Hi, customers who build labelling machines and small gantries keep asking us for a brushless servo motor that bolts onto a NEMA 23 face. They need 0.33 N m all day at 4,000 rpm, and 0.99 N m for up to 2 s when a move starts. That has to hold in 40 °C air, with the motor bolted to an aluminium plate 250 x 250 x 6 mm. Pulleys and couplings load the end of the shaft with 28 N sideways and 10 N along it. It's for dry rooms, IP40.

The face is fixed: 57.2 mm square, pilot 38.1 x 1.6 mm, four 5.5 mm holes on a 47.14 mm square, and a plain 6.35 mm shaft standing 20.6 mm out. Behind the face you have 145 mm, and nothing but the cables and their end connectors may lie more than 40 mm from the shaft's axis. Keep it under 1.3 kg with cables. It runs on our 36 V three-phase drives, which give up to 15 A rms in bursts. They want three Hall-type commutation signals, 120 electrical degrees apart, from the moment they're switched on, plus 500 lines a turn with an index, all on 5 V. The drive has a four-way power connector at 5.08 mm pitch with earth on it, and a twelve-way feedback connector at 4.2 mm. Installers will tug on the cables, and a tug mustn't reach the joints inside.

We'd make 10,000 a year. It's a mid-priced product, so cost matters, but not at the expense of the rating. As you know, we're a motor maker with our own winding and machining, and we can pay for dies and moulds at this volume. Two limits: the winding machine's needle is 2 mm across, and we don't have the people to lead and join coil ends by hand.

**Design reasoning**

## What the rating and the shaft loads ask

Positions are in mm behind the mounting face.

- **Power:** 0.33 N m x 419 rad/s = 138 W.
- **Side load:** 28 N acts at the shaft's tip, 27.1 mm ahead of the front bearing's centre. With the bearings 79 mm apart, the front one carries 28 x 106.1 / 79 = 38 N and the rear one 10 N.
- **Shaft stress:** the weakest loaded section is the 6.345 mm nose where it meets the journal, 21.8 mm from the tip. Bending is 28 x 21.8 / 25.1 mm³ = 24 MPa. Peak torque adds 990 / 50.2 mm³ = 20 MPa of shear. Both are low for steel: even if the sharp corner triples the bending, 3 x 24 = 72 MPa compares with some 250 MPa that this steel bears in endless reversal.
- **Heat:** the mounting face is the way out, so the stator needs a metal path to it.

## Where the 145 mm goes

A cast flange fills the first 16.5 mm, a tube round the stator runs to 75.5, a rear housing for cable ends and commutation sensors to 111.5, and the encoder under its guard to 130. The encoder's plug enters from the side, so its wires take no length. It stands 33.5 mm above the axis.

| Choice | Taken | Alternative | Why it loses |
|---|---|---|---|
| Poles | 8, with 12 slots | 4 | Twice the flux per pole would have to pass the notches for the tie screws, where only 1.6 mm of iron is left between notch and slot. |
| Stack | 48 mm | 24 mm | The same torque in the same slots takes 2.3 times the copper loss, to save length that we have. |
| Body | extruded tube | cast in one with the flange | Even 1 degree of draft opens a bore 59 mm long by 2.1 mm, all of which must be bored out again. |
| Commutation | separate ring magnet | read the rotor's own magnets | The sensors would sit among the hot end turns and could not be adjusted once the motor is closed. |
| Axial location | front bearing clamped | spring preload only | It would hold the rated 10 N. But a push above 30 N, as when a coupling is fitted, could flatten the spring by 0.9 mm, and the shaft has 0.8 mm to the encoder's dust cover. |

## Torque from a 52 mm stator

The rotor is 25 mm across and the bore 26, a gap of 0.5 mm. Rated torque needs a shear of 0.33 / (2π x 0.0125² x 0.048) = 7 kPa on the rotor's surface, and peak torque 21 kPa.

Each tooth carries twelve turns of 0.75 mm wire, and four coils in series make a phase. That is 48 turns of about 116 mm, or 0.22 ohm. I estimate 0.085 N m per ampere rms when hot, so 4 A rated and 12 A peak. The estimated back EMF is 31.7 V peak between lines at 4,000 rpm when cold. Rated current adds √6 x 4 x 0.22 = 2.2 V, which leaves about 2 V of the 36 V before inductance is counted. At 12 A the sum is 38.2 V, so full peak torque is not available at top speed. It ends at (36 - 6.5) / 31.7 x 4,000 = 3,700 rpm, or sooner with inductance.

Eight neodymium arcs are bonded to a steel core. At 4,000 rpm each pulls outward with 0.0057 x 419² x 0.011 = 11 N, which puts under 1 MPa into the 0.3 mm stainless sleeve round them.

## Winding with a 2 mm needle and no hand joining

The slot's mouth is 2.5 mm. Only four turns go in each coil's outer layer, at the slot's wide end, which leaves a lane of 2.46 mm between neighbouring coils. Both ends of every coil come out at the rim. A moulded guide with 24 funnels gathers them under the holes of a ring-shaped board, which links the phases and makes the star.

## A shaft that takes a push

Two 608 bearings carry the rotor. The front inner ring sits between a collar and a circlip. Its outer ring stands 0.1 mm proud, and a 1.5 mm plate with three screws clamps it on its shoulder. The rear outer ring slides, under 30 N from a wave washer.

Three M3 x 80 screws tie flange, tube and housing together. At 1 N m each gives about 1 / (0.2 x 0.003) = 1.7 kN. The friction of 5 kN at the tube's ends holds some 20 N m, against a reaction of 0.99 N m. Keys on the stator's insulators line up the screws' way.

## Two kinds of feedback, one line of flats

Three flats in line on the shaft clock the rotor magnets, the ring magnet and the code disc. Three Hall latches sit 120 degrees apart, which with four pole pairs is also 120 electrical degrees. Their board turns 7.5 degrees each way for the final trim.

The hub of the 500-line disc stops on a shaft shoulder, which sets the disc 2 mm from the encoder board's face. That board is centred on a turned pilot, so the read head finds its track without adjustment.

## Cables that get tugged

Power cable and Hall branch enter through grommets. Behind them, two moulded jaws with three screws squeeze each jacket by a fifth. The lower jaw also carries a cup that keeps loose cores off the turning ring magnet. The earth core has the most slack, so it takes a pull last.

## Pieces and how they are made

| Piece | Material | Process | What the process asks |
|---|---|---|---|
| Front flange, rear housing, rear cover | aluminium A380 | die-cast, then turned | draft, 0.4 mm of stock on seats |
| Body tube | aluminium 6063-T6 | extruded, bored, anodised | screw channels and key groove run full length |
| 96 laminations | M400-50A | progressive die | 0.5 mm sheet, bonded |
| Insulators, lead guide, magnet spacer, dust cover, encoder guard, wire guard, clamp | PBT-GF30 V0 | injection-moulded | draft, thin even walls, a slide for the encoder guard's window |
| Slot liners | PET film | die-cut, folded hot | 0.25 mm film |
| Twelve coils | copper, enamelled | needle-wound on the teeth | a lane for the needle in every slot |
| Shaft | stainless steel 420 | turned, knurled, milled, ground | centre holes at both ends |
| Rotor core, sensor hub | 11SMnPb30 | turned | made from bar |
| Disc hub | aluminium 6061-T6 | turned | made from bar |
| Holding plate | steel DC01 | stamped, zinc plated | 1.5 mm sheet |
| Rotor end plates | brass C260 | stamped | flat, 2 mm |
| Magnet sleeve | stainless steel 304 | cut from tube | plain ring |
| Tie screws | 23MnB4 | cold-headed, thread rolled | 2.7 mm shank |
| Three boards | FR4 | etched, placed | located by pillars, screws or pilot |

Magnets, code disc, bearings, small screws, plugs and grommets are bought.

## Assembly and service

1. Bond the stack, insulate, wind, solder the board on, and bond the stator into the tube against its shoulder.
2. Build and balance the rotor, hang the holding plate on it, press on the bearings, put it into the flange and screw the plate down.
3. Guide the stator over it, add the rear housing and tighten the tie screws.
4. Fit Hall board and ring magnet, and trim the timing.
5. Fit the wire guard, plug in and clamp the cables, and close the cover.
6. Add the encoder, dust cover and guard.

The encoder comes off without opening the motor. A damaged power cable costs more: the encoder must come off before the rear cover does.

## Check against the brief

| Target | Verdict |
|---|---|
| 0.33 N m at 4,000 rpm, 40 °C | to be tested on the 250 x 250 x 6 mm plate; estimated winding temperature 90 °C, insulation class 130 °C; about 2 V of the 36 V is left before inductance is counted, which must be worked out before release; if it takes more, the coils need fewer turns |
| 0.99 N m for 2 s | to be tested; 12 A of the drive's 15 A, but not above some 3,700 rpm; whether a move needs it faster is a question for the buyer |
| 28 N and 10 N on the shaft | met; 72 MPa in bending with the corner counted, against some 250 MPa; 38 N on a bearing with a static rating of 1,370 N; and both axial directions are held |
| NEMA 23 face and shaft | met; 57.2 mm square, pilot 38.1 x 1.6 mm, holes on 47.14 mm, shaft 6.345 mm and 20.6 mm out |
| 145 mm behind the face | met, 130 mm |
| 40 mm from the axis | met, 38.6 mm at the flange's corners |
| 1.3 kg with cables | met by estimate, 1.13 kg; to be weighed |
| IP40 | to be tested with a 1 mm wire, which must not enter. The flange's shaft hole is 8 mm, which leaves (8 - 6.345) / 2 = 0.83 mm; a hole of 8.8 mm would leave 1.2 mm. The encoder guard is a moulded hood, closed all round, because one folded from sheet has 1.2 mm slits beside its flap and open corners, through which a wire can reach the encoder board. The hood's window is 12.8 x 8 mm for a plug of 12 x 7.2 mm, so even a plug that sits to one side leaves only 0.8 mm |
| Hall signals, 500 lines and index, on 5 V | to be tested; the latches' angles and the 500-line disc with index are set, but the boards' circuits are not designed yet |
| Drive's connectors | met in ways and pitch: four at 5.08 mm with earth on the fourth, twelve at 4.2 mm; make and pin order are open until the buyer gives those of the drive |
| Tug on the cables | missed for the encoder's thin wires: they have no clamp, only a loop of slack so that the Hall branch pulls tight first, and a tug on them alone reaches their plug. Before release their sleeve must run on to the encoder guard and be clamped there, which costs one more part. Still to be worked out are the sleeve's way round the housing's rear edge and a clamp that needs no screw hole through the guard; this clamp, power cable and Hall branch are to be pull-tested |
| 2 mm needle, no hand-led coil ends | met, 2.46 mm lane; guide and board |
| 10,000 a year | not shown; dies and moulds suit it, but the winding machine's hours for 12 x 10,000 = 120,000 coils a year have to be worked out |
| Middle price | not costed; pieces, tools and labour must be priced before release |

The longer sleeve and the clamp for the encoder's wires, named above as due before release, are not in the model yet.

There is no temperature sensor in the winding. The drive must end each peak after 2 s and hold the rms current over repeated moves to the rated 4 A, because 12 A heats the copper by about 5 K a second. Whether the buyer's drives can do both is still to be asked; if not, the winding needs a sensor.

design.py (build123d, millimetres) builds the pieces and their assembly, and ends with product, the parts list, where each made piece names the folder of its shop programs. Its other words: bodies: what moves as one, the first standing still; joins: how the copies of a body hold; joints: a tree, each at 0 in the pose drawn; cables: drawn only; order: each copy with the way it comes from, and how far; show: about six seconds of the product at work; stands: false if it is held, hung or bolted down; mounted: what a wall, door or bench holds; in_place: wound, tied or threaded where it sits; yearly: how many are made in a year; spec: the ratings, loads, sizes and flows of such a product; drives: what moves each axis; tools: tool points with their payload; tolerances: datums, sizes and fits that matter, by piece. Part 1 of 2:

FILE: design.py
"""Size 23 brushless DC servo motor: 12 slots, 8 poles, Hall sensors and a 500-line encoder; 36 V, 4000 rpm, 0.33 N m."""
import math

from build123d import *


# Pieces on the motor's axis share one frame: z runs rearward from the mounting face, y is up, angles count from x.
AXIS_HEIGHT = 29
STOCK = 0.4  # left on castings for the lathe
LEAD = 0.4  # lead-in chamfers

# Mounting face, NEMA 23
FLANGE_SIDE, FLANGE_T, FLANGE_CORNER = 57.2, 5.2, 4.5
MOUNT_PITCH, MOUNT_D, MOUNT_SINK = 47.14, 5.5, 6.5
PILOT_D, PILOT_H = 38.1, 1.6
SHAFT_D, SHAFT_OUT, SHAFT_HOLE = 6.35, 20.6, 8  # the hole leaves 0.83 round the shaft, which keeps a 1 mm wire out
NOSE_D = SHAFT_D - 0.005  # the middle of h6: a hub's clearance comes off the shaft

# Body
NECK_D, NECK_BLEND = 56.6, 0.7
TUBE_D, TUBE_FRONT, TUBE_REAR = 55.5, 16.5, 75.5
GROOVE_ANGLE, GROOVE_W, GROOVE_DEPTH = 170, 2, 0.6
HOUSING_D, HOUSING_REAR, HOUSING_EDGE = 58, 111.5, 1.6
TUBE_BORE, TUBE_RAW_BORE = 52, 51.4
SPIGOT_D, SPIGOT_L, POCKET_D = 51.96, 3, 48  # 0.04 of play in the tube
OUTSIDE_DRAFT, INSIDE_DRAFT, BOSS_DRAFT, CAST_FILLET = 1, 2, 3, 0.7

# Tie screws, M3 with an ISO 4762 head
TIE_R, TIE_ANGLES, TIE_SINK_D = 24.5, (30, 150, 270), 6
TIE_D, TIE_CLEAR, TIE_SEAT, TIE_L = 3, 3.4, 8, 80
TIE_WIRE, TIE_THREAD, TIE_HEAD_D, TIE_HEAD_H, TIE_KEY, TIE_KEY_DEPTH = 2.7, 12, 5.5, 3, 2.5, 1.6
TIE_CHANNEL_D, TIE_NOTCH_W = 3.6, 5
TIE_FRONT_BOSS, TIE_REAR_BOSS, TIE_BOSS_D = 13, 89, 8.6  # where the bosses end, and the front ones' top

# A key on each end insulator runs in a groove of the tube and a notch of each spigot, and so lines up the tie screws' way
KEY_ANGLE, KEY_W, KEY_H, KEY_R, KEY_PLAY = 90, 2, 5, 26.45, 0.1

# Small screws, ISO 7045 M2.5
SCREW_D, SCREW_CLEAR, SCREW_L, LONG_SCREW_L = 2.5, 2.9, 6, 16
THREAD_DEPTH, TAP_DRILL_DEPTH = 5.5, 6.6

# Bearings, 608-2Z
BEARING_BORE, BEARING_D, BEARING_W = 8, 22, 7
BALL_D, BALL_CIRCLE, INNER_RING_D, OUTER_RING_BORE = 4, 15, 12.4, 19.2
FRONT_BEARING, REAR_BEARING = 3, 82
JOURNAL_D = BEARING_BORE + 0.004  # the middle of k5
FLANGE_FLOOR, RECESS_D, RECESS_FLOOR = 2.6, 18, 1
HUB_D, HOLDER_GRIP = 26.4, 0.1  # the outer ring stands proud of hub and pads, so the holding plate clamps it on its shoulder
HOLDER_Z = FRONT_BEARING + BEARING_W
HUB_FACE = HOLDER_Z - HOLDER_GRIP
HOLDER_D, HOLDER_BORE, HOLDER_T, HOLDER_NOTCH_D = 45.6, 14, 1.5, 9.2  # its notches drop over the tie bosses with 0.15 of play, which centres and clocks it
HOLDER_R, HOLDER_ANGLES = 19, (90, 210, 330)  # the heads pass 4 from the rotor, so a screw feeder's sleeve fits
WAVE_D, WAVE_BORE, WAVE_T, WAVE_H = 21.6, 17.8, 0.3, 1.2
SHIM_BORE, SHIM_D, SHIM_T = 15, 21, 0.5  # DIN 988; its thickness is chosen by gauge to set the preload
CLIP_GROOVE_D, CLIP_GROOVE_W, CLIP_T = 7.6, 0.9, 0.8  # DIN 471
REAR_SEAT_END = REAR_BEARING + BEARING_W + WAVE_H + SHIM_T

# Earth point in the rear housing, left bare of paint
EARTH_R, EARTH_ANGLE, EARTH_D, EARTH_L, LUG_T, LUG_TURN = 22, 245, 3, 6, 0.8, 20
LOCK_BORE, LOCK_D, LOCK_T = 3.1, 6.2, 0.8  # DIN 127 B

# Stator
SLOTS, LAMINATIONS, LAMINATION_T, STACK_FRONT = 12, 96, 0.5, 22
STATOR_D, STATOR_BORE, TOOTH_W, SLOT_FLOOR, SLOT_MOUTH, SLOT_CORNER = 51.96, 26, 3.2, 21.6, 2.5, 0.6
TIP_ROOT, TIP_EDGE = 14.3, 13.8  # where the tooth's tip leaves its flank, and where it ends at the slot's mouth
PEG_R, PEG_ANGLES, PEG_HOLE, PEG_L = 23.9, (90, 240, 300), 2, 2  # uneven, so that insulators, lead guide and board go on one way only
LINER_T = 0.25
INSULATOR_T, INSULATOR_D, INSULATOR_WALL, INSULATOR_H, GUARD_POST_H = 1, 46.6, 1.2, 5.5, 5
PILLAR_R, PILLAR_D, PILLAR_H = 22.5, 1.8, 8.3  # they locate the lead guide and the winding board
WIRE_D, WIRE_PITCH, INNER_TURNS, OUTER_TURNS, FIRST_TURN, LAYER_STEP = 0.8, 0.82, 8, 4, 21, 0.7  # the coils leave a lane of 2.4 at least for a winding needle of 2
CROSS_LIFT, OUTER_LIFT = 0.9, 0.4  # the wire climbs over the inner layer at the ends
STACK_L = LAMINATIONS * LAMINATION_T
STACK_REAR = STACK_FRONT + STACK_L
SLOT_ANGLE = 360 / SLOTS

# Winding board and phase plug
BOARD_T, WINDING_BOARD_D, WINDING_BOARD_BORE, LEAD_HOLE = 1.6, 45.4, 24, 1.2
GUIDE_T, GUIDE_BORE, GUIDE_HOLE, FUNNEL_D = 1.5, 36.6, 1, 2.4
GUIDE_Z = STACK_REAR + INSULATOR_H
WINDING_BOARD_Z = GUIDE_Z + GUIDE_T
PHASE_ANGLE, PHASE_R, PHASE_PITCH, PHASE_PIN, PHASE_HOLE = 315, 16.3, 3.5, 1.5, 1.8
PHASE_W, PHASE_T, PHASE_SOCKET_H, PHASE_PLUG_H, PHASE_NOSE = 12.6, 4.2, 7.5, 5, 5
FIRST_TOOTH = PHASE_ANGLE + SLOT_ANGLE / 2  # of phase U, next to the socket

# Rotor
POLES, CORE_D, CORE_BORE, END_PLATE_T = 8, 19.5, 10, 2
MAGNET_ARC, MAGNET_L = 35.5, STACK_L - 0.2  # at this arc the cogging of a magnet's two edges cancels
SPACER_D, SPACER_T, FINGER_L, SPACER_PLAY = 23, 2, 10, 0.04  # the spacer's fingers stand between the magnets
SLEEVE_D, SLEEVE_T, SLEEVE_PLAY, BOND = 25, 0.3, 0.15, 0.02
PRESS = 0.03  # grip of plugs and contacts
LAND_D, LAND_L, KNURL_L = CORE_BORE + 0.01, 8, 10  # two ground lands centre the core, and a straight knurl drives it
COLLAR_D, WAIST_D, JOURNAL_FRONT, SHAFT_END, TAIL_D = 11.5, 9.7, 1.2, 123, 3.99
WAIST_FLAT, SENSOR_FLAT, TAIL_FLAT, FLAT_L = 4.2, 2.7, 1.6, 5  # from the axis: three flats in one line clock the magnets, the sensor ring and the code disc
CENTRE_D, CENTRE_DEPTH, CENTRE_SINK = 1.2, 2.5, 2.2
ROTOR_FRONT, ROTOR_REAR = STACK_FRONT - END_PLATE_T, STACK_REAR + SPACER_T + END_PLATE_T
ROTOR_D, END_PLATE_BORE = SLEEVE_D - 2 * SLEEVE_T - SLEEVE_PLAY, CORE_BORE + 0.2

# Rear housing, inside
WEB_FRONT, WEB_REAR, ROOM_D = 81, 83.5, 52
REAR_HUB_END, REAR_HOLE, HALL_PILOT_D, HALL_BOARD_Z = 92.4, 9, 11.6, 93
HALL_PILOT_END = HALL_BOARD_Z + BOARD_T - 0.2
COVER_T, COVER_SEAT_D, COVER_D, COVER_SCREW_R, COVER_ANGLES = 2.5, 53.4, 53.38, 23.4, (185, 355)  # register and rim are turned, H7 on h7
CHUCK_RING_D, CHUCK_RING_BORE, CHUCK_RING_L = 20.4, 16, 6  # the cover is turned on this ring, which then closes the wire guard's mouth
POST_TOP = 95.2  # of the bosses for the cable clamp and the earth lug
COVER_HOLE, COVER_Z = 8.8, HOUSING_REAR - COVER_T

# Hall board and its magnet
HALL_BOARD_D, HALL_BOARD_BORE, HALL_FLAT, HALL_SCREW_R, HALL_ANGLES, HALL_SWING = 37, 11.9, 13, 15.2, (45, 225), 7.5
HALL_SOCKET_ANGLE, HALL_SOCKET_R, HALL_PITCH, HALL_HOLE, HALL_SOCKET_H, WAYS = 180, 14.8, 1.5, 0.7, 4.5, 5
RING_D, RING_BORE, RING_FLAT, RING_T, RING_Z, RING_BACK_T = 21, 13, 5.9, 2.5, 97, 1.2  # the ring has a north pole at the flat in its bore
SENSOR_HUB_L, SENSOR_SCREW_Z = 8, 5.3  # from the hub's front; a key reaches the set screw through the Hall entry
HALL_SENSORS = (20, 140, 260)  # U, V, W
POLE_ANGLE = FIRST_TOOTH + SLOT_ANGLE - HALL_SENSORS[0]  # from the flats to a north magnet: each sensor switches 30 electrical degrees after its phase's zero

# Encoder: rear shaft 4, screws on a 32.5 circle
ENCODER_R, BOARD_POSTS, COVER_POSTS, POST_D, POST_H = 16.25, (60, 240), (120, 300), 5.4, 3
ENCODER_BOARD_W, ENCODER_BOARD_LOW, ENCODER_BOARD_TOP, ENCODER_BOARD_T = 26.8, -19.9, 24.7, 1
ENCODER_BORE, ENCODER_PILOT_D = 11, 10.97  # the read head is placed from the board's bore, which sits on a turned pilot
ENCODER_BOARD_Z = HOUSING_REAR + POST_H
ENCODER_BOARD_FACE = ENCODER_BOARD_Z + ENCODER_BOARD_T
ENCODER_PIN_Y, ENCODER_PITCH, ENCODER_HOLE = 19, 2, 0.75
DISC_D, DISC_BORE, DISC_T, DISC_GAP = 22, 9, 0.3, 2
BOSS_D, BOSS_BORE, DISC_HUB_BORE, SET_SCREW_L = 13.6, 6.37, 4, 4  # of the sensor hub and the disc hub
DUST_WALL, DUST_MARGIN, DUST_DRAFT, DUST_GAP = 1.2, 0.2, 2, 0.1
DISC_Z, DUST_TOP = ENCODER_BOARD_FACE + DISC_GAP, SHAFT_END + 2
DISC_HUB_FRONT, DISC_HUB_END, SET_SCREW_Z = DISC_Z - 0.8, SHAFT_END, DISC_Z + 2.9

# Encoder guard and plug
GUARD_PLAY, GUARD_REAR, GUARD_T = 1, 130, 1.2  # the play is round the encoder board
WINDOW_W, WINDOW_L = 12.8, 8  # 0.8 more than the plug, so no slit beside it reaches 1
FOOT_X, FOOT_Y, FOOT_W, FOOT_END, FOOT_CORNER = 20.4, 8.5, 14, 24.4, 4
ENCODER_PLUG_W, ENCODER_PLUG_T, ENCODER_PLUG_TOP = 12, 7.2, 33.5
ENCODER_PLUG_Z = ENCODER_BOARD_FACE + 2.5
WINDOW_FRONT, WINDOW_REAR = ENCODER_PLUG_Z - WINDOW_L / 2, ENCODER_PLUG_Z + WINDOW_L / 2
ENCODER_MOUTH = ENCODER_PIN_Y + 6.25
ENCODER_SOCKET_W, ENCODER_SOCKET_H = 11.9, 4.9

# Cables and their entries
POWER_D, FEEDBACK_D, HALL_D = 5.5, 5.5, 4.5
PHASE_WIRE_D, SIGNAL_WIRE_D, ENCODER_LEAD_D = 1.9, 1.2, 3.5
ENTRY_Z, POWER_ENTRY, HALL_ENTRY = 102, 86, 116
ENTRY_D, GROMMET_D, GROMMET_LIP = 8, 11, 1

# Cable clamp: three screws shut it on the wire guard's saddle, and two ribs a side squeeze each jacket by a fifth
CLAMP_R, CLAMP_W, CLAMP_SPREAD, CLAMP_TOP, CLAMP_T, CLAMP_RIB, SQUEEZE = 21.8, 5.4, 37, 106.4, 1.5, 1.6, 0.2
CLAMP_ANGLES = [(POWER_ENTRY + HALL_ENTRY) / 2 + k * CLAMP_SPREAD for k in (-1, 0, 1)]
TRAY_Z, TRAY_T, CUP_BORE, CUP_WALL, CUP_END = 96.8, 1.8, 22.8, 1.2, 108.4  # the guard's cup keeps the cores off the sensor hub
JACKET_END = 17.4  # the radius to which the jackets reach past the clamp

# Power plug: four pins at 5.08. Feedback plug: two rows of six at 4.2.
POWER_PITCH, POWER_PLUG_L, POWER_PLUG_W, POWER_PLUG_H, POWER_SHROUD, POWER_PIN_D, POWER_EAR_X = 5.08, 24.6, 21.8, 7.4, 11, 2.1, 8.6
FEEDBACK_PITCH, FEEDBACK_COLUMNS, FEEDBACK_PLUG_L, FEEDBACK_PLUG_W, FEEDBACK_PLUG_H, SILO_L = 4.2, 6, 19.6, 26, 9.6, 9.6

# Packing band
BAND_W, BAND_T = 4.6, 0.8


def tan(degrees):
    return math.tan(math.radians(degrees))


def polar(radius, degrees):
    return radius * math.cos(math.radians(degrees)), radius * math.sin(math.radians(degrees))


def circle_of(radius, angles, z=0):
    """Places on a circle, each turned so that its x points outward."""
    return [Location((*polar(radius, a), z), a) for a in angles]


def section(*corners):
    """Half a section about z, from corners (r, z) or (r, z, fillet radius)."""
    with BuildSketch(Plane.XZ) as sketch:
        Polygon(*[c[:2] for c in corners], align=None)
        for r, z, radius in (c for c in corners if len(c) == 3):
            fillet(sketch.vertices().sort_by_distance((r, z, 0))[0], radius)
    return sketch.sketch


def ring(outer, inner, start, end):
    return section((inner / 2, start), (outer / 2, start), (outer / 2, end), (inner / 2, end))


def boss(d, root, top, foot=0.8):
    """A drafted boss, d across its top, with a fillet at its foot."""
    way = math.copysign(1, top - root)
    r = d / 2 + abs(top - root) * tan(BOSS_DRAFT / 2)
    return section((0, root - way), (r + foot + 0.1, root - way), (r + foot + 0.1, root), (r, root, foot), (d / 2, top), (0, top))


def tapped_hole(mouth, d=SCREW_D):
    core = (d - {2.5: 0.45, 3: 0.5}[d]) / 2
    return section((0, mouth + 0.1), (d / 2, mouth + 0.1), (d / 2, mouth - THREAD_DEPTH), (core, mouth - THREAD_DEPTH), (core, mouth - TAP_DRILL_DEPTH), (0, mouth - TAP_DRILL_DEPTH - core / tan(70)))


def revolved(profile):
    with BuildPart() as body:
        revolve(profile, Axis.Z)
    return body.part


def placed(body, places):
    return [place * body for place in places]


def boss_flanks(pocket):
    """The upright edges at which bosses meet a pocket's walls."""
    return [e for e in pocket.edges() if e.geom_type != GeomType.LINE and e.bounding_box().size.Z > 2]


def tie_notches(floor, mouth):
    """Cast notches that let the tie screws past a spigot."""
    with BuildPart() as notches:
        with BuildSketch(Plane.XY.offset(floor)):
            with Locations(*circle_of(TIE_R - 1.3, TIE_ANGLES)):
                SlotCenterToCenter(2, TIE_NOTCH_W)
        extrude(amount=mouth - floor, taper=-INSIDE_DRAFT)
    return notches.part


def key_notch(shoulder, way):
    """The cast notch in a spigot that takes an end insulator's key."""
    with BuildPart() as notch:
        with BuildSketch(Plane.XY.offset(shoulder - way * 0.5)):
            with Locations(*circle_of(KEY_R + 0.2, [KEY_ANGLE])):
                RectangleRounded(4, KEY_W, 0.5, align=(Align.MAX, Align.CENTER))
        extrude(amount=way * (SPIGOT_L + 1), taper=-INSIDE_DRAFT)
    return notch.part


def flat_at(distance, start, end):
    """What a flat takes off the +x side of a round."""
    with BuildPart() as chip:
        with Locations((distance, 0, start)):
            Box(5, 12, end - start, align=(Align.MIN, Align.CENTER, Align.MIN))
    return chip.part


# ---------------------------------------------------------------- housing


def flange_casting():
    """The front flange as it leaves the die, which parts at the mounting face."""
    shoulder, end, hub = TUBE_FRONT + STOCK, TUBE_FRONT + SPIGOT_L, HUB_FACE + STOCK
    pocket = POCKET_D / 2 - (end - FLANGE_FLOOR) * tan(INSIDE_DRAFT)
    seat, neck, ledge = BEARING_D / 2 - STOCK, NECK_D / 2 - (shoulder - FLANGE_T) * tan(1.4), HUB_FACE - 0.5
    with BuildPart() as casting:
        with BuildSketch(Plane.XY.offset(-STOCK)):
            RectangleRounded(FLANGE_SIDE, FLANGE_SIDE, FLANGE_CORNER)
        extrude(amount=FLANGE_T + STOCK + 1, taper=2 * OUTSIDE_DRAFT)
        revolve(section((NECK_D / 2, FLANGE_T, NECK_BLEND), (FLANGE_SIDE, FLANGE_T), (FLANGE_SIDE, shoulder), (neck, shoulder)), Axis.Z, mode=Mode.SUBTRACT)  # the plate blends into the neck
        revolve(section((0, -PILOT_H - STOCK), (PILOT_D / 2 + STOCK, -PILOT_H - STOCK), (PILOT_D / 2 + STOCK + 0.15, -STOCK), (NECK_D / 2, -STOCK), (NECK_D / 2, FLANGE_T),
                        (neck, shoulder), (SPIGOT_D / 2 + STOCK + 0.15, shoulder), (SPIGOT_D / 2 + STOCK, end), (0, end)), Axis.Z)
        # Pocket for the end turns, round the bearing hub and the screw bosses
        with BuildPart(mode=Mode.SUBTRACT) as room:
            revolve(section((0, hub), (HUB_D / 2, hub), (HUB_D / 2 + 0.45, FLANGE_FLOOR), (pocket, FLANGE_FLOOR), (POCKET_D / 2, end), (0, end)), Axis.Z)
            foot = TIE_BOSS_D / 2 + (TIE_FRONT_BOSS - FLANGE_FLOOR + 0.5) * tan(BOSS_DRAFT)
            add(placed(revolved(section((0, FLANGE_FLOOR - 0.5), (foot, FLANGE_FLOOR - 0.5), (TIE_BOSS_D / 2, TIE_FRONT_BOSS), (0, TIE_FRONT_BOSS))), circle_of(TIE_R, TIE_ANGLES)), mode=Mode.SUBTRACT)
            with BuildSketch(Plane.XY.offset(ledge)):
                with Locations(*circle_of(HOLDER_R + 3, HOLDER_ANGLES)):
                    SlotCenterToCenter(6, POST_D + 0.4)
            extrude(amount=FLANGE_FLOOR - ledge - 0.5, taper=-BOSS_DRAFT, mode=Mode.SUBTRACT)
            fillet(boss_flanks(room), CAST_FILLET + 0.3)
            fillet(room.faces().sort_by(Axis.Z)[0].edges(), CAST_FILLET)
            add(tie_notches(TIE_FRONT_BOSS, end + 0.5))
            add(key_notch(TUBE_FRONT, 1))
        with Locations(*circle_of(HOLDER_R, HOLDER_ANGLES, ledge)):  # pads under the holding plate
            Cone(POST_D / 2, POST_D / 2 - 0.1, hub - ledge, align=(Align.CENTER, Align.CENTER, Align.MIN))
        # Cored: bearing seat, shaft hole and the tie screws' counterbores
        revolve(section((0, -PILOT_H - STOCK), (SHAFT_HOLE / 2 - 0.7, -PILOT_H - STOCK), (SHAFT_HOLE / 2 - STOCK, RECESS_FLOOR + STOCK), (RECESS_D / 2 - STOCK - 0.2, RECESS_FLOOR + STOCK),
                        (RECESS_D / 2 - STOCK, FRONT_BEARING + STOCK), (seat - 0.4, FRONT_BEARING + STOCK), (seat, hub), (0, hub)), Axis.Z, mode=Mode.SUBTRACT)
        with Locations(*circle_of(TIE_R, TIE_ANGLES, -STOCK)):
            Cone(TIE_SINK_D / 2 - 0.3, TIE_SINK_D / 2 - 0.8, TIE_SEAT, align=(Align.CENTER, Align.CENTER, Align.MIN), mode=Mode.SUBTRACT)
    return casting.part


# Turned outlines of the front flange, as (r, z)
FLANGE_FACE = [(SHAFT_HOLE / 2, -PILOT_H), (PILOT_D / 2 - 0.3, -PILOT_H), (PILOT_D / 2, -PILOT_H + 0.3), (PILOT_D / 2, 0), (FLANGE_SIDE * 0.71, 0)]
FLANGE_SPIGOT = [(SPIGOT_D / 2 - LEAD, TUBE_FRONT + SPIGOT_L), (SPIGOT_D / 2, TUBE_FRONT + SPIGOT_L - LEAD), (SPIGOT_D / 2, TUBE_FRONT), (NECK_D / 2 + 0.5, TUBE_FRONT)]
FLANGE_SEAT = [(HUB_D / 2 + 0.8, HUB_FACE), (BEARING_D / 2 + LEAD, HUB_FACE), (BEARING_D / 2, HUB_FACE - LEAD), (BEARING_D / 2, FRONT_BEARING), (RECESS_D / 2, FRONT_BEARING),
               (RECESS_D / 2, RECESS_FLOOR), (SHAFT_HOLE / 2, RECESS_FLOOR), (SHAFT_HOLE / 2, -PILOT_H - 1)]  # seat for a 608 bearing


def make_front_flange():
    with BuildPart() as flange:
        add(flange_casting())
        revolve(section(*FLANGE_FACE, (FLANGE_FACE[-1][0], -5), (SHAFT_HOLE / 2, -5)), Axis.Z, mode=Mode.SUBTRACT)
        revolve(section(*FLANGE_SPIGOT, (FLANGE_SPIGOT[-1][0], FLANGE_SPIGOT[0][1])), Axis.Z, mode=Mode.SUBTRACT)
        revolve(section(*FLANGE_SEAT, (0, FLANGE_SEAT[-1][1]), (0, HUB_FACE + 1), (FLANGE_SEAT[0][0], HUB_FACE + 1)), Axis.Z, mode=Mode.SUBTRACT)
        face = Plane.XY.reverse()
        with Locations(face):
            with GridLocations(MOUNT_PITCH, MOUNT_PITCH, 2, 2):
                CounterSinkHole(MOUNT_D / 2, MOUNT_SINK / 2, FLANGE_T + 1, 90)
        add(placed(revolved(section((0, -1), (TIE_SINK_D / 2, -1), (TIE_SINK_D / 2, TIE_SEAT), (TIE_CLEAR / 2, TIE_SEAT), (TIE_CLEAR / 2, TIE_FRONT_BOSS + 1), (0, TIE_FRONT_BOSS + 1))), circle_of(TIE_R, TIE_ANGLES)), mode=Mode.SUBTRACT)
        with Locations(*circle_of(HOLDER_R, HOLDER_ANGLES, HUB_FACE)):  # the pads are spot-faced level with the hub
            Cylinder(TIE_SINK_D / 2, 1, align=(Align.CENTER, Align.CENTER, Align.MIN), mode=Mode.SUBTRACT)
        add(placed(revolved(tapped_hole(HUB_FACE)), circle_of(HOLDER_R, HOLDER_ANGLES)), mode=Mode.SUBTRACT)
    return flange.part


def tube_section():
    """The extrusion: a groove outside; inside, three channels for the tie screws and a groove for the stator's keys."""
    with BuildSketch() as sketch:
        Circle(TUBE_D / 2)
        Circle(TUBE_RAW_BORE / 2, mode=Mode.SUBTRACT)
        with Locations(*circle_of(TIE_R, TIE_ANGLES)):
            Circle(TIE_CHANNEL_D / 2, mode=Mode.SUBTRACT)
        with Locations(polar(TUBE_D / 2 - GROOVE_DEPTH + GROOVE_W / 2, GROOVE_ANGLE)):
            Circle(GROOVE_W / 2, mode=Mode.SUBTRACT)
        with Locations(*circle_of(KEY_R + 1.5 * KEY_PLAY, [KEY_ANGLE])):
            RectangleRounded(3, KEY_W + 2 * KEY_PLAY, 0.4, align=(Align.MAX, Align.CENTER), mode=Mode.SUBTRACT)
    return sketch.sketch


# Bored from each end; the land between the two bores stops the stator
TUBE_FRONT_BORE = [(TUBE_BORE / 2 + 0.3, TUBE_FRONT), (TUBE_BORE / 2, TUBE_FRONT + 0.3), (TUBE_BORE / 2, TUBE_FRONT + SPIGOT_L + 0.5), (TUBE_RAW_BORE / 2 - 0.2, TUBE_FRONT + SPIGOT_L + 0.5)]
TUBE_REAR_BORE = [(TUBE_BORE / 2 + 0.3, TUBE_REAR), (TUBE_BORE / 2, TUBE_REAR - 0.3), (TUBE_BORE / 2, STACK_FRONT), (TUBE_RAW_BORE / 2 - 0.2, STACK_FRONT)]


def make_body_tube():
    with BuildPart() as tube:
        extrude(Pos(0, 0, TUBE_FRONT) * tube_section(), amount=TUBE_REAR - TUBE_FRONT)
        for bore in (TUBE_FRONT_BORE, TUBE_REAR_BORE):
            revolve(section(*bore, (bore[-1][0], bore[0][1])), Axis.Z, mode=Mode.SUBTRACT)
    return tube.part


def housing_casting():
    """The rear housing as it leaves the die, which parts at the shoulder."""
    shoulder, front, ledge = TUBE_REAR - STOCK, TUBE_REAR - SPIGOT_L, COVER_Z + STOCK
    rim = HOUSING_D / 2 - (HOUSING_REAR - shoulder) * tan(0.8)
    floor = ROOM_D / 2 - (HOUSING_REAR - WEB_REAR) * tan(1.7)
    seat = BEARING_D / 2 - STOCK
    with BuildPart() as casting:
        revolve(section((0, WEB_FRONT), (POCKET_D / 2 - 0.45, WEB_FRONT, 1), (POCKET_D / 2, front), (SPIGOT_D / 2 + STOCK, front), (SPIGOT_D / 2 + STOCK + 0.15, shoulder),
                        (HOUSING_D / 2, shoulder), (rim, HOUSING_REAR, HOUSING_EDGE), (0, HOUSING_REAR)), Axis.Z)
        # Room for the Hall board and the cable ends, round the bearing hub and the screw bosses
        with BuildPart(mode=Mode.SUBTRACT) as room:
            revolve(section((0, HALL_PILOT_END), (HALL_PILOT_D / 2 - 0.15, HALL_PILOT_END), (HALL_PILOT_D / 2, REAR_HUB_END, 0.5), (HUB_D / 2 - 0.2, REAR_HUB_END), (HUB_D / 2 + 0.3, WEB_REAR),
                            (floor, WEB_REAR), (ROOM_D / 2, HOUSING_REAR), (0, HOUSING_REAR)), Axis.Z)
            for radius, reach, angles, width, top, draft in ((HALL_SCREW_R, -3, HALL_ANGLES, POST_D + 0.4, REAR_HUB_END, BOSS_DRAFT), (TIE_R - 0.5, 3, TIE_ANGLES, 2 * TIE_D, TIE_REAR_BOSS, BOSS_DRAFT),
                                                             (COVER_SCREW_R, 3, COVER_ANGLES, POST_D, ledge, 1.7), (CLAMP_R, 5, CLAMP_ANGLES, POST_D, POST_TOP, BOSS_DRAFT),
                                                             (EARTH_R, 5, [EARTH_ANGLE], 2 * EARTH_D, POST_TOP, BOSS_DRAFT)):
                with BuildSketch(Plane.XY.offset(top)):
                    with Locations(*circle_of(radius + reach / 2, angles)):
                        SlotCenterToCenter(abs(reach), width)
                extrude(amount=WEB_REAR - top - 0.5, taper=-draft, mode=Mode.SUBTRACT)
            fillet(boss_flanks(room), CAST_FILLET + 0.3)
            fillet(room.faces().sort_by(Axis.Z)[0].edges(), CAST_FILLET)
        with Locations(*circle_of(HALL_SCREW_R, HALL_ANGLES, REAR_HUB_END)):  # pads that lift the Hall board off the hub
            Cone(POST_D / 2, POST_D / 2 - 0.1, HALL_BOARD_Z - REAR_HUB_END, align=(Align.CENTER, Align.CENTER, Align.MIN))
        add([tie_notches(WEB_FRONT, front - 0.5), key_notch(TUBE_REAR, -1)], mode=Mode.SUBTRACT)
        # Cored: bearing seat, shaft hole and the window for the phase plug
        revolve(section((0, WEB_FRONT), (seat, WEB_FRONT), (seat - 0.45, REAR_SEAT_END - STOCK), (REAR_HOLE / 2 + 0.15, REAR_SEAT_END - STOCK), (REAR_HOLE / 2 - 0.15, HALL_PILOT_END), (0, HALL_PILOT_END)), Axis.Z, mode=Mode.SUBTRACT)
        with BuildSketch(Plane.XY.offset(WEB_FRONT)):
            with Locations(*circle_of(PHASE_R + 0.7, [PHASE_ANGLE])):
                RectangleRounded(PHASE_T + 2.2, PHASE_W + 2.6, 1)
        extrude(amount=WEB_REAR - WEB_FRONT + 1, taper=-BOSS_DRAFT, mode=Mode.SUBTRACT)
    return casting.part


# Turned outlines of the rear housing, as (r, z)
HOUSING_SPIGOT = [(SPIGOT_D / 2 - LEAD, TUBE_REAR - SPIGOT_L), (SPIGOT_D / 2, TUBE_REAR - SPIGOT_L + LEAD), (SPIGOT_D / 2, TUBE_REAR), (HOUSING_D / 2 + 1, TUBE_REAR)]
HOUSING_SEAT = [(BEARING_D / 2 + LEAD, WEB_FRONT), (BEARING_D / 2, WEB_FRONT + LEAD), (BEARING_D / 2, REAR_SEAT_END), (REAR_HOLE / 2, REAR_SEAT_END)]
HOUSING_REGISTER = [(COVER_SEAT_D / 2 + LEAD, HOUSING_REAR), (COVER_SEAT_D / 2, HOUSING_REAR - LEAD), (COVER_SEAT_D / 2, COVER_Z), (COVER_SCREW_R - POST_D / 2 - 0.5, COVER_Z)]


def radial(angle, radius, z):
    """A plane on the body's side whose normal points outward and whose x runs along the motor."""
    return Plane((*polar(radius, angle), z), (0, 0, 1), (*polar(1, angle), 0))


def make_rear_housing():
    with BuildPart() as housing:
        add(housing_casting())
        for cut in (HOUSING_SPIGOT, HOUSING_SEAT, HOUSING_REGISTER):
            revolve(section(*cut, (cut[-1][0], cut[0][1])), Axis.Z, mode=Mode.SUBTRACT)
        with Locations(*circle_of(TIE_R, TIE_ANGLES, (WEB_FRONT + TIE_REAR_BOSS) / 2)):
            Cylinder(TIE_D / 2, TIE_REAR_BOSS - WEB_FRONT + 0.2, mode=Mode.SUBTRACT)
        add(placed(revolved(tapped_hole(HALL_BOARD_Z)), circle_of(HALL_SCREW_R, HALL_ANGLES)), mode=Mode.SUBTRACT)
        add(placed(revolved(tapped_hole(COVER_Z)), circle_of(COVER_SCREW_R, COVER_ANGLES)), mode=Mode.SUBTRACT)
        add(placed(revolved(tapped_hole(POST_TOP)), circle_of(CLAMP_R, CLAMP_ANGLES)), mode=Mode.SUBTRACT)
        add(placed(revolved(tapped_hole(POST_TOP, EARTH_D)), circle_of(EARTH_R, [EARTH_ANGLE])), mode=Mode.SUBTRACT)
        with Locations(*[radial(a, ROOM_D / 2, ENTRY_Z) for a in (POWER_ENTRY, HALL_ENTRY)]):
            Cylinder(ENTRY_D / 2, 7, mode=Mode.SUBTRACT)
    return housing.part


FEET = [(x, FOOT_Y) for x in (-FOOT_X, FOOT_X)]
FOOT_BOSS_END, ENCODER_PILOT_END = HOUSING_REAR - SCREW_L + GUARD_T, ENCODER_BOARD_FACE + 0.3


def cover_casting():
    """The rear cover as cast: it closes the housing and is the encoder's base."""
    rim, pilot, end, lean = COVER_D / 2 + STOCK, ENCODER_PILOT_D / 2 + STOCK, COVER_Z - CHUCK_RING_L, CHUCK_RING_L * tan(INSIDE_DRAFT)
    with BuildPart() as casting:
        revolve(section((COVER_HOLE / 2 - 0.7, COVER_Z), (CHUCK_RING_BORE / 2 - 2 * lean, COVER_Z, CAST_FILLET), (CHUCK_RING_BORE / 2, end), (CHUCK_RING_D / 2, end), (CHUCK_RING_D / 2 + lean, COVER_Z, 0.5),
                        (rim + 0.1, COVER_Z), (rim, HOUSING_REAR), (pilot + 0.2, HOUSING_REAR, 0.8), (pilot, ENCODER_PILOT_END), (COVER_HOLE / 2 - 0.3, ENCODER_PILOT_END)), Axis.Z)
        add(placed(revolved(boss(POST_D, HOUSING_REAR, ENCODER_BOARD_Z + STOCK)), circle_of(ENCODER_R, BOARD_POSTS + COVER_POSTS)))
        add(placed(revolved(boss(POST_D, COVER_Z, FOOT_BOSS_END, 0.4)), [Pos(*foot) for foot in FEET]))
    return casting.part


# Turned outlines of the rear cover, as (r, z): pilot, posts and rim are cut in one chucking
COVER_PILOT = [(ENCODER_PILOT_D / 2 - LEAD, ENCODER_PILOT_END), (ENCODER_PILOT_D / 2, ENCODER_PILOT_END - LEAD), (ENCODER_PILOT_D / 2, ENCODER_BOARD_Z - 0.5), (ENCODER_PILOT_D / 2 + 2, ENCODER_BOARD_Z - 0.5),
               (ENCODER_PILOT_D / 2 + 3, ENCODER_BOARD_Z), (ENCODER_R + POST_D, ENCODER_BOARD_Z)]
COVER_RIM = [(COVER_D / 2 - 0.2, HOUSING_REAR), (COVER_D / 2, HOUSING_REAR - 0.2), (COVER_D / 2, COVER_Z - 1.5), (COVER_D / 2 + 2, COVER_Z - 1.5)]


def make_rear_cover():
    with BuildPart() as cover:
        add(cover_casting())
        for cut in (COVER_PILOT, COVER_RIM):
            revolve(section(*cut, (cut[-1][0], cut[0][1])), Axis.Z, mode=Mode.SUBTRACT)
        with Locations(*circle_of(ENCODER_R, BOARD_POSTS + COVER_POSTS, HOUSING_REAR), *[Pos(*foot, HOUSING_REAR) for foot in FEET]):
            Hole(SCREW_D / 2, 10)
        with Locations(*circle_of(COVER_SCREW_R, COVER_ANGLES, HOUSING_REAR)):
            Hole(SCREW_CLEAR / 2, 10)
    return cover.part


def holder_outline():
    with BuildSketch() as sketch:
        with Locations(Rot(0, 0, TIE_ANGLES[0])):
            Circle(HOLDER_D / 2)
        with Locations(*circle_of(TIE_R, TIE_ANGLES)):
            Circle(HOLDER_NOTCH_D / 2, mode=Mode.SUBTRACT)
        fillet(sketch.vertices(), 1)
    return sketch.sketch


def make_holding_plate():  # clamps the front bearing's outer ring against a push on the shaft
    with BuildPart() as plate:
        with BuildSketch():
            add(holder_outline())
            Circle(HOLDER_BORE / 2, mode=Mode.SUBTRACT)
            with Locations(*circle_of(HOLDER_R, HOLDER_ANGLES)):
                Circle(SCREW_CLEAR / 2, mode=Mode.SUBTRACT)
        extrude(amount=HOLDER_T)
    return plate.part


def clamp_band(width, first=CLAMP_ANGLES[0], last=CLAMP_ANGLES[-1]):
    with BuildSketch() as band:
        SlotArc(Edge.make_circle(CLAMP_R, start_angle=first, end_angle=last), width)
    return band.sketch


def clamp_jaw(root):
    """One jaw from its root to the cables' plane: three bosses and two ribs, with an oval groove for each jacket."""
    web = math.degrees((CLAMP_W - CLAMP_RIB - 0.2) / CLAMP_R)
    with BuildPart() as jaw:
        extrude(Pos(0, 0, root) * clamp_band(CLAMP_W), amount=ENTRY_Z - root, taper=OUTSIDE_DRAFT)
        for first, last in zip(CLAMP_ANGLES, CLAMP_ANGLES[1:]):  # room for the jackets to swell between the ribs
            extrude(Pos(0, 0, ENTRY_Z) * clamp_band(CLAMP_W - 2 * CLAMP_RIB, first + web, last - web), amount=root - ENTRY_Z, taper=OUTSIDE_DRAFT, mode=Mode.SUBTRACT)
        for angle, d in ((POWER_ENTRY, POWER_D), (HALL_ENTRY, HALL_D)):
            with BuildSketch(radial(angle, CLAMP_R, ENTRY_Z)):
                Ellipse((1 - SQUEEZE) * d / 2, d / 2 + 0.1)
            extrude(amount=CLAMP_W, both=True, mode=Mode.SUBTRACT)
    return jaw.part


def make_wire_guard():  # a cup round the sensor hub, and the cable clamp's saddle
    bore, lean = CUP_BORE / 2, (CUP_END - TRAY_Z) * tan(OUTSIDE_DRAFT)
    with BuildPart() as guard:
        with BuildSketch(Plane.XY.offset(TRAY_Z)):
            add(clamp_band(CLAMP_W))
            Polygon((0, 0), *[polar(CLAMP_R, a) for a in CLAMP_ANGLES], align=None)
            with Locations(*circle_of(CLAMP_R, CLAMP_ANGLES[::2])):  # two ears bear on the housing's wall and centre the cup
                Circle(wall_at(TRAY_Z)[0] - 0.1 - CLAMP_R)
            Circle(bore + CUP_WALL / 2, mode=Mode.SUBTRACT)
        extrude(amount=TRAY_T)
        revolve(section((bore, TRAY_Z), (bore + CUP_WALL, TRAY_Z), (bore + CUP_WALL - lean, CUP_END, 0.4), (bore - lean, CUP_END)), Axis.Z)
        add(clamp_jaw(TRAY_Z + TRAY_T))
        with Locations(*circle_of(CLAMP_R, CLAMP_ANGLES, POST_TOP)):
            Cone(CLAMP_W / 2 - 0.2, CLAMP_W / 2 - 0.1, TRAY_Z - POST_TOP, align=(Align.CENTER, Align.CENTER, Align.MIN))
            Hole(SCREW_CLEAR / 2, LONG_SCREW_L)
    return guard.part


def make_cable_clamp():
    with BuildPart() as clamp:
        extrude(Pos(0, 0, CLAMP_TOP) * clamp_band(CLAMP_W), amount=-CLAMP_T)
        add(clamp_jaw(CLAMP_TOP - CLAMP_T))
        with Locations(*circle_of(CLAMP_R, CLAMP_ANGLES, CLAMP_TOP)):
            Hole(SCREW_CLEAR / 2, LONG_SCREW_L)
    return clamp.part


def tie_screw_outline(thread):
    """(r, z) from the head to the tip, with the threaded end at this diameter."""
    head, wire, start = TIE_HEAD_D / 2, TIE_WIRE / 2, TIE_THREAD - TIE_L
    return [(0, TIE_HEAD_H), (head - 0.3, TIE_HEAD_H), (head, TIE_HEAD_H - 0.3), (head, 0), (wire + 0.15, 0), (wire, -0.15),
            *([(wire, start), (thread / 2, start)] if thread > TIE_WIRE else []), (thread / 2, 0.3 - TIE_L), (thread / 2 - 0.3, -TIE_L), (0, -TIE_L)]


def make_tie_screw():  # its thread is rolled up from the wire
    with BuildPart() as screw:
        revolve(section(*tie_screw_outline(TIE_D)), Axis.Z)
        with BuildSketch(Plane.XY.offset(TIE_HEAD_H)):
            RegularPolygon(TIE_KEY / 2, 6, major_radius=False)
        extrude(amount=-TIE_KEY_DEPTH, mode=Mode.SUBTRACT)
    return screw.part


def make_encoder_guard():  # a hood that is closed all round, so that a 1 mm wire can't reach the encoder board
    with BuildPart() as guard:
        extrude(Pos(0, 0, HOUSING_REAR) * encoder_outline(GUARD_PLAY + GUARD_T), amount=GUARD_REAR - HOUSING_REAR, taper=OUTSIDE_DRAFT)
        fillet(guard.faces().sort_by(Axis.Z)[-1].edges(), GUARD_T + 0.5)
        # Feet, as one bar that the room then parts
        with BuildSketch(Plane.XY.offset(HOUSING_REAR)):
            with Locations((0, FOOT_Y)):
                RectangleRounded(2 * FOOT_END, FOOT_W, FOOT_CORNER)
        extrude(amount=GUARD_T)
        with BuildPart(mode=Mode.SUBTRACT) as room:
            extrude(Pos(0, 0, HOUSING_REAR) * encoder_outline(GUARD_PLAY), amount=GUARD_REAR - GUARD_T - HOUSING_REAR, taper=OUTSIDE_DRAFT)
            fillet(room.faces().sort_by(Axis.Z)[-1].edges(), 0.5)
        with Locations(*[Pos(*foot, HOUSING_REAR) for foot in FEET]):
            Hole(SCREW_CLEAR / 2, 2 * GUARD_T)
        # Window for the plug
        with BuildSketch(Plane.XZ.offset(-ENCODER_MOUTH)):
            with Locations((0, ENCODER_PLUG_Z)):
                RectangleRounded(WINDOW_W, WINDOW_L, 0.5)
        extrude(amount=-3, mode=Mode.SUBTRACT)
    return guard.part


# ---------------------------------------------------------------- stator


def slot_corners(inset=0.0):
    """One flank of a slot that lies along x: its corner at the floor, and where it meets the tooth's tip."""
    half, flank = math.radians(SLOT_ANGLE / 2), TOOTH_W / 2 + inset
    side = lambda x: (x, x * math.tan(half) - flank / math.cos(half))
    return side(SLOT_FLOOR - inset), side(TIP_ROOT * math.cos(half) + flank * math.sin(half))


def slot_outline():
    """One slot about x, open to the bore, as corners (x, y, radius)."""
    floor, root = slot_corners()
    flank = [(STATOR_BORE / 2 - 1, SLOT_MOUTH / 2, 0), (TIP_EDGE, SLOT_MOUTH / 2, 0), (*root, 0), (*floor, SLOT_CORNER)]
    return [(x, -y, r) for x, y, r in flank] + flank[::-1]


def stator_outline(outer):
    """A ring with the teeth, the slots and the notches for the tie screws."""
    with BuildSketch() as slot:
        Polygon(*[c[:2] for c in slot_outline()], align=None)
        fillet(slot.vertices().group_by(Axis.X)[-1], SLOT_CORNER)
    with BuildSketch() as sketch:
        Circle(outer / 2)
        Circle(STATOR_BORE / 2, mode=Mode.SUBTRACT)
        with PolarLocations(0, SLOTS, SLOT_ANGLE / 2):
            add(slot.sketch, mode=Mode.SUBTRACT)
        with Locations(*circle_of(TIE_R + 1.5, TIE_ANGLES)):
            SlotCenterToCenter(3, TIE_CHANNEL_D, mode=Mode.SUBTRACT)
    return sketch.sketch


def make_lamination():
    with BuildPart() as lamination:
        extrude(stator_outline(STATOR_D), amount=LAMINATION_T)
        with Locations(*circle_of(PEG_R, PEG_ANGLES)):
            Hole(PEG_HOLE / 2, 1)
    return lamination.part


def make_end_insulator():
    outer, saddle = INSULATOR_D / 2, TOOTH_W / 2
    inner = outer - INSULATOR_WALL
    with BuildPart() as insulator:
        extrude(stator_outline(INSULATOR_D), amount=INSULATOR_T)
        # Outer wall, which carries the lead guide and is open at the tie screws
        with BuildPart():
            revolve(section((inner, INSULATOR_T), (outer, INSULATOR_T), (outer - 0.1, INSULATOR_H), (inner + 0.1, INSULATOR_H)), Axis.Z)
            with BuildSketch(Plane.XY.offset(INSULATOR_T)):
                with Locations(*circle_of(inner, TIE_ANGLES)):
                    Rectangle(6, TIE_NOTCH_W)
            extrude(amount=INSULATOR_H, taper=-OUTSIDE_DRAFT, mode=Mode.SUBTRACT)
        # On each tooth a saddle under the end turns, and a post that keeps them off the rotor
        with BuildPart(mode=Mode.PRIVATE) as tooth:
            with BuildSketch(Plane.YZ.offset(STATOR_BORE / 2 + 0.7)):
                with Locations((0, INSULATOR_T)):
                    Ellipse(saddle - 0.1, saddle - 0.5)
                    Rectangle(TOOTH_W, TOOTH_W, align=(Align.CENTER, Align.MAX), mode=Mode.SUBTRACT)
            extrude(amount=FIRST_TURN - STATOR_BORE / 2 - 0.1)
            with BuildSketch(Plane.XY.offset(INSULATOR_T)):
                with Locations((STATOR_BORE / 2 + 0.7, 0)):
                    Rectangle(1.1, TOOTH_W + 0.2)
            extrude(amount=GUARD_POST_H - INSULATOR_T, taper=OUTSIDE_DRAFT)
        with PolarLocations(0, SLOTS):
            add(tooth.part)
        # Ears with pegs that go into the stack
        with Locations(*circle_of(PEG_R, PEG_ANGLES)):
            Cylinder(PEG_HOLE / 2 + 0.5, INSULATOR_T, align=(Align.CENTER, Align.CENTER, Align.MIN))
            with Locations((0, 0, -PEG_L)):
                Cone(PEG_HOLE / 2 - 0.2, PEG_HOLE / 2 - 0.05, PEG_L, align=(Align.CENTER, Align.CENTER, Align.MIN))
        # Pillars for the lead guide and the winding board, and the key
        with Locations(*circle_of(PILLAR_R, PEG_ANGLES, INSULATOR_T)):
            Cone(PILLAR_D / 2, PILLAR_D / 2 - 0.1, PILLAR_H - INSULATOR_T, align=(Align.CENTER, Align.CENTER, Align.MIN))
        with BuildSketch():
            with Locations(*circle_of(KEY_R, [KEY_ANGLE])):
                RectangleRounded(KEY_R - PILLAR_R, KEY_W, 0.5, align=(Align.MAX, Align.CENTER))
        extrude(amount=KEY_H, taper=OUTSIDE_DRAFT)
    return insulator.part


LINER_L = STACK_L + 2 * INSULATOR_T


def make_slot_liner():
    with BuildPart() as liner:
        with BuildSketch() as film:
            for inset, mode in ((0, Mode.ADD), (LINER_T, Mode.SUBTRACT)):
                floor, root = slot_corners(inset)
                with BuildSketch(mode=mode) as side:
                    Polygon((root[0], -root[1]), (floor[0], -floor[1]), floor, root, *([(root[0] - 1, 0)] if inset else [slot_corners(LINER_T)[1], (slot_corners(LINER_T)[1][0], -slot_corners(LINER_T)[1][1])]), align=None)
                    fillet(side.vertices().group_by(Axis.X)[-1], SLOT_CORNER - inset)
        extrude(amount=LINER_L)
    return liner.part


def coil_legs():
    """Where the wire runs through the slots, in the order of winding: (along the tooth, across it). The outer layer lies at the slot's wide end, where both leads come out."""
    first = TOOTH_W / 2 + LINER_T + WIRE_D / 2
    inner = [(FIRST_TURN - k * WIRE_PITCH, side * first) for k in range(INNER_TURNS) for side in (1, -1)]
    return inner + [(FIRST_TURN - (OUTER_TURNS - k + side / 2) * WIRE_PITCH, side * (first + LAYER_STEP)) for k in range(OUTER_TURNS) for side in (1, -1)]


def coil_stations():
    """The z at which each leg begins or ends: lead, end turns, lead. The outer layer turns further out."""
    front, rear, tip = STACK_FRONT - INSULATOR_T, STACK_REAR + INSULATOR_T, WINDING_BOARD_Z + BOARD_T + 0.8
    change = 2 * INNER_TURNS - 1
    lifts = [0 if k < change else CROSS_LIFT if k == change else OUTER_LIFT for k in range(len(coil_legs()) - 1)]
    return [tip, *[rear + lift if k % 2 else front - lift for k, lift in enumerate(lifts)], tip]

def make_coil():
    legs, z = coil_legs(), coil_stations()
    with BuildPart() as coil:
        with BuildLine() as wire:
            for k, leg in enumerate(legs):
                Line((*leg, z[k]), (*leg, z[k + 1]))
                if k + 1 < len(legs):
                    TangentArc((*leg, z[k + 1]), (*legs[k + 1], z[k + 1]), tangent=(0, 0, 1 if k % 2 else -1))
        with BuildSketch(Plane((*legs[0], z[0]))):
            Circle(WIRE_D / 2)
        sweep(path=wire.wire())
    return coil.part


COIL_LEADS = [coil_legs()[0], coil_legs()[-1]]
PHASE_PINS = [(0, k * PHASE_PITCH) for k in (-1, 0, 1)]


def notched_ring(bore):
    """The outline of lead guide and winding board, with notches for the insulator's pillars."""
    with BuildSketch() as sketch:
        Circle(WINDING_BOARD_D / 2)
        Circle(bore / 2, mode=Mode.SUBTRACT)
        with Locations(*circle_of(PILLAR_R + 1, PEG_ANGLES)):
            SlotCenterToCenter(2, PILLAR_D + 0.1, mode=Mode.SUBTRACT)
    return sketch.sketch


def make_lead_guide():  # its funnels gather the 24 coil ends and hold them upright under the board's holes
    funnel = revolved(section((0, 0), (FUNNEL_D / 2, 0), (GUIDE_HOLE / 2, GUIDE_T - 0.5), (GUIDE_HOLE / 2, GUIDE_T), (0, GUIDE_T)))
    with BuildPart() as guide:
        extrude(notched_ring(GUIDE_BORE), amount=GUIDE_T)
        with PolarLocations(0, SLOTS):
            with Locations(*COIL_LEADS):
                add(funnel, mode=Mode.SUBTRACT)
    return guide.part


def make_winding_board():  # links four coils a phase and makes the star
    with BuildPart() as board:
        with BuildSketch():
            add(notched_ring(WINDING_BOARD_BORE))
            with PolarLocations(0, SLOTS):
                with Locations(*COIL_LEADS):
                    Circle(LEAD_HOLE / 2, mode=Mode.SUBTRACT)
            with Locations(*circle_of(PHASE_R, [PHASE_ANGLE])):
                with Locations(*PHASE_PINS):
                    Circle(PHASE_HOLE / 2, mode=Mode.SUBTRACT)
        extrude(amount=BOARD_T)
    return board.part


# ---------------------------------------------------------------- rotor


def shaft_steps():
    """The shaft from its nose rearward: (diameter, from, to, ground)."""
    front_shoulder, knurl_end = FRONT_BEARING + BEARING_W, ROTOR_FRONT + KNURL_L
    return [(NOSE_D, -SHAFT_OUT, JOURNAL_FRONT, True), (JOURNAL_D, JOURNAL_FRONT, front_shoulder, True), (COLLAR_D, front_shoulder, ROTOR_FRONT, False),
            (LAND_D, ROTOR_FRONT, knurl_end, False),  # knurled; its ridges stand 0.07 proud
            (LAND_D, knurl_end, knurl_end + LAND_L, True), (WAIST_D, knurl_end + LAND_L, STACK_REAR - LAND_L, False), (LAND_D, STACK_REAR - LAND_L, STACK_REAR, True),
            (WAIST_D, STACK_REAR, REAR_BEARING, False), (JOURNAL_D, REAR_BEARING, RING_Z, True), (NOSE_D, RING_Z, DISC_HUB_FRONT, True),
            (TAIL_D, DISC_HUB_FRONT, SHAFT_END, True)]  # the disc hub stops on this shoulder, which sets the optical gap


# (distance from the axis, from, to) for the magnet spacer and the two set screws
SHAFT_FLATS = [(WAIST_FLAT, STACK_REAR - 1, REAR_BEARING), (SENSOR_FLAT, RING_Z + SENSOR_SCREW_Z - FLAT_L / 2, RING_Z + SENSOR_SCREW_Z + FLAT_L / 2), (TAIL_FLAT, SHAFT_END - FLAT_L, SHAFT_END)]


def shaft_outline(stock=0.0):
    """(r, z) along the shaft, with lead-ins; stock is left on the ground seats. The waist runs out at 15 degrees."""
    steps, out = shaft_steps(), []
    for k, (d, start, end, ground) in enumerate(steps):
        r = d / 2 + stock * ground
        for z, way, other in ((start, 1, k - 1), (end, -1, k + 1)):
            step = r - (steps[other][0] / 2 + stock * steps[other][3] if 0 <= other < len(steps) else 0)
            if step > 0:
                edge = min(step, 0.5 if other < 0 else 0.2 if not ground else 0.3)
                corner = [(r - edge, z), (r, z + way * (edge / tan(15) if step < 0.3 and ground else edge))]
            else:
                corner = [(r, z)]
            out += [c for c in corner[::way] if not out or math.dist(c, out[-1]) > 1e-6]
    return out


def make_shaft():
    with BuildPart() as shaft:
        revolve(section((0, -SHAFT_OUT), *shaft_outline(), (0, SHAFT_END)), Axis.Z)
        revolve(ring(BEARING_BORE + 1, CLIP_GROOVE_D, FRONT_BEARING - CLIP_GROOVE_W, FRONT_BEARING), Axis.Z, mode=Mode.SUBTRACT)
        for z, way in ((-SHAFT_OUT, 1), (SHAFT_END, -1)):  # 60 degree centre holes
            cone = (CENTRE_SINK - CENTRE_D) / 2 / tan(30)
            revolve(section((0, z), (CENTRE_SINK / 2, z), (CENTRE_D / 2, z + way * cone), (CENTRE_D / 2, z + way * CENTRE_DEPTH), (0, z + way * (CENTRE_DEPTH + CENTRE_D / 2 / tan(59)))), Axis.Z, mode=Mode.SUBTRACT)
        add([flat_at(*flat) for flat in SHAFT_FLATS], mode=Mode.SUBTRACT)
    return shaft.part


def make_rotor_core():
    with BuildPart() as core:
        revolve(ring(CORE_D, CORE_BORE, 0, STACK_L), Axis.Z)
        chamfer(core.edges().filter_by(GeomType.CIRCLE), LEAD)
    return core.part


def make_rotor_end_plate():
    with BuildPart() as plate:
        revolve(ring(ROTOR_D, END_PLATE_BORE, 0, END_PLATE_T), Axis.Z)
    return plate.part


def make_magnet():
    with BuildPart() as magnet:
        revolve(ring(ROTOR_D, CORE_D + 2 * BOND, 0, MAGNET_L), Axis.Z, MAGNET_ARC)
    return magnet.part


def make_magnet_spacer():  # keyed to the shaft's flat; its fingers set the magnets at even steps from it
    inner, outer, half = CORE_D / 2 + SPACER_PLAY, SPACER_D / 2 - 0.1, tan((360 / POLES - MAGNET_ARC) / 2)
    with BuildPart() as spacer:
        with BuildSketch():
            Circle(SPACER_D / 2)
            with BuildSketch(mode=Mode.SUBTRACT):
                Circle(WAIST_D / 2 + SPACER_PLAY)
                with Locations((WAIST_FLAT + SPACER_PLAY, 0)):
                    Rectangle(2, WAIST_D, align=(Align.MIN, Align.CENTER), mode=Mode.SUBTRACT)
        extrude(amount=SPACER_T)
        with BuildSketch():
            with PolarLocations(0, POLES, POLE_ANGLE + 180 / POLES):
                Polygon(*[(r, side * (r * half - SPACER_PLAY)) for r, side in ((inner, -1), (outer, -1), (outer, 1), (inner, 1))], align=None)
        extrude(amount=-FINGER_L, taper=OUTSIDE_DRAFT / 2)
    return spacer.part


def make_magnet_sleeve():
    with BuildPart() as sleeve:
        revolve(ring(SLEEVE_D, SLEEVE_D - 2 * SLEEVE_T, 0, ROTOR_REAR - ROTOR_FRONT), Axis.Z)
    return sleeve.part


SENSOR_HUB = [(RING_BORE / 2 - BOND - 0.3, 0), (RING_BORE / 2 - BOND, 0.3), (RING_BORE / 2 - BOND, RING_T), (RING_D / 2, RING_T), (RING_D / 2, RING_T + RING_BACK_T),
              (BOSS_D / 2, RING_T + RING_BACK_T), (BOSS_D / 2, SENSOR_HUB_L)]


def make_sensor_hub():  # carries the ring magnet and closes its flux
    bore = BOSS_BORE / 2
    with BuildPart() as hub:
        revolve(section((bore, 0.3), (bore + 0.3, 0), *SENSOR_HUB, (bore, SENSOR_HUB_L)), Axis.Z)
        add(flat_at(RING_FLAT - BOND, 0, RING_T), mode=Mode.SUBTRACT)  # keys the ring in line with the set screw
        with Locations(radial(0, BOSS_D / 2, SENSOR_SCREW_Z)):
            Hole(SCREW_D / 2, BOSS_D / 2)
    return hub.part


def make_ring_magnet():
    with BuildPart() as magnet:
        with BuildSketch():
            Circle(RING_D / 2)
            with BuildSketch(mode=Mode.SUBTRACT):
                Circle(RING_BORE / 2)
                with Locations((RING_FLAT, 0)):
                    Rectangle(2, RING_BORE, align=(Align.MIN, Align.CENTER), mode=Mode.SUBTRACT)
        extrude(amount=RING_T)
        chamfer(magnet.edges().filter_by(Plane.XY), 0.3)
    return magnet.part


DISC_HUB = [(DISC_BORE / 2 - BOND - 0.3, DISC_HUB_FRONT), (DISC_BORE / 2 - BOND, DISC_HUB_FRONT + 0.3), (DISC_BORE / 2 - BOND, DISC_Z + DISC_T), (BOSS_D / 2, DISC_Z + DISC_T), (BOSS_D / 2, DISC_HUB_END)]


def make_disc_hub():
    bore = DISC_HUB_BORE / 2
    with BuildPart() as hub:
        revolve(section((bore, DISC_HUB_FRONT + 0.3), (bore + 0.3, DISC_HUB_FRONT), *DISC_HUB, (bore, DISC_HUB_END)), Axis.Z)
        with Locations(radial(0, BOSS_D / 2, SET_SCREW_Z)):
            Hole(SCREW_D / 2, BOSS_D / 2)
    return hub.part


def make_code_disc():
    with BuildPart() as disc:
        revolve(ring(DISC_D, DISC_BORE, 0, DISC_T), Axis.Z)
    return disc.part


# ---------------------------------------------------------------- sensors


def ways(pitch):
    return [(k - (WAYS - 1) / 2) * pitch for k in range(WAYS)]


def make_hall_board():
    with BuildPart() as board:
        with BuildSketch():
            Circle(HALL_BOARD_D / 2)
            Circle(HALL_BOARD_BORE / 2, mode=Mode.SUBTRACT)
            with Locations(*circle_of(HALL_FLAT, [PHASE_ANGLE])):  # clears the phase plug
                Rectangle(10, HALL_BOARD_D, align=(Align.MIN, Align.CENTER), mode=Mode.SUBTRACT)
            for angle in HALL_ANGLES:  # slots for timing
                SlotArc(Edge.make_circle(HALL_SCREW_R, start_angle=angle - HALL_SWING, end_angle=angle + HALL_SWING), SCREW_CLEAR, mode=Mode.SUBTRACT)
            with Locations(*circle_of(HALL_SOCKET_R, [HALL_SOCKET_ANGLE])):
                with Locations(*[(0, y) for y in ways(HALL_PITCH)]):
                    Circle(HALL_HOLE / 2, mode=Mode.SUBTRACT)
        extrude(amount=BOARD_T)
    return board.part


def encoder_outline(margin):
    with BuildSketch() as sketch:
        with Locations((0, (ENCODER_BOARD_TOP + ENCODER_BOARD_LOW) / 2)):
            RectangleRounded(ENCODER_BOARD_W + 2 * margin, ENCODER_BOARD_TOP - ENCODER_BOARD_LOW + 2 * margin, 5 + margin)
    return sketch.sketch
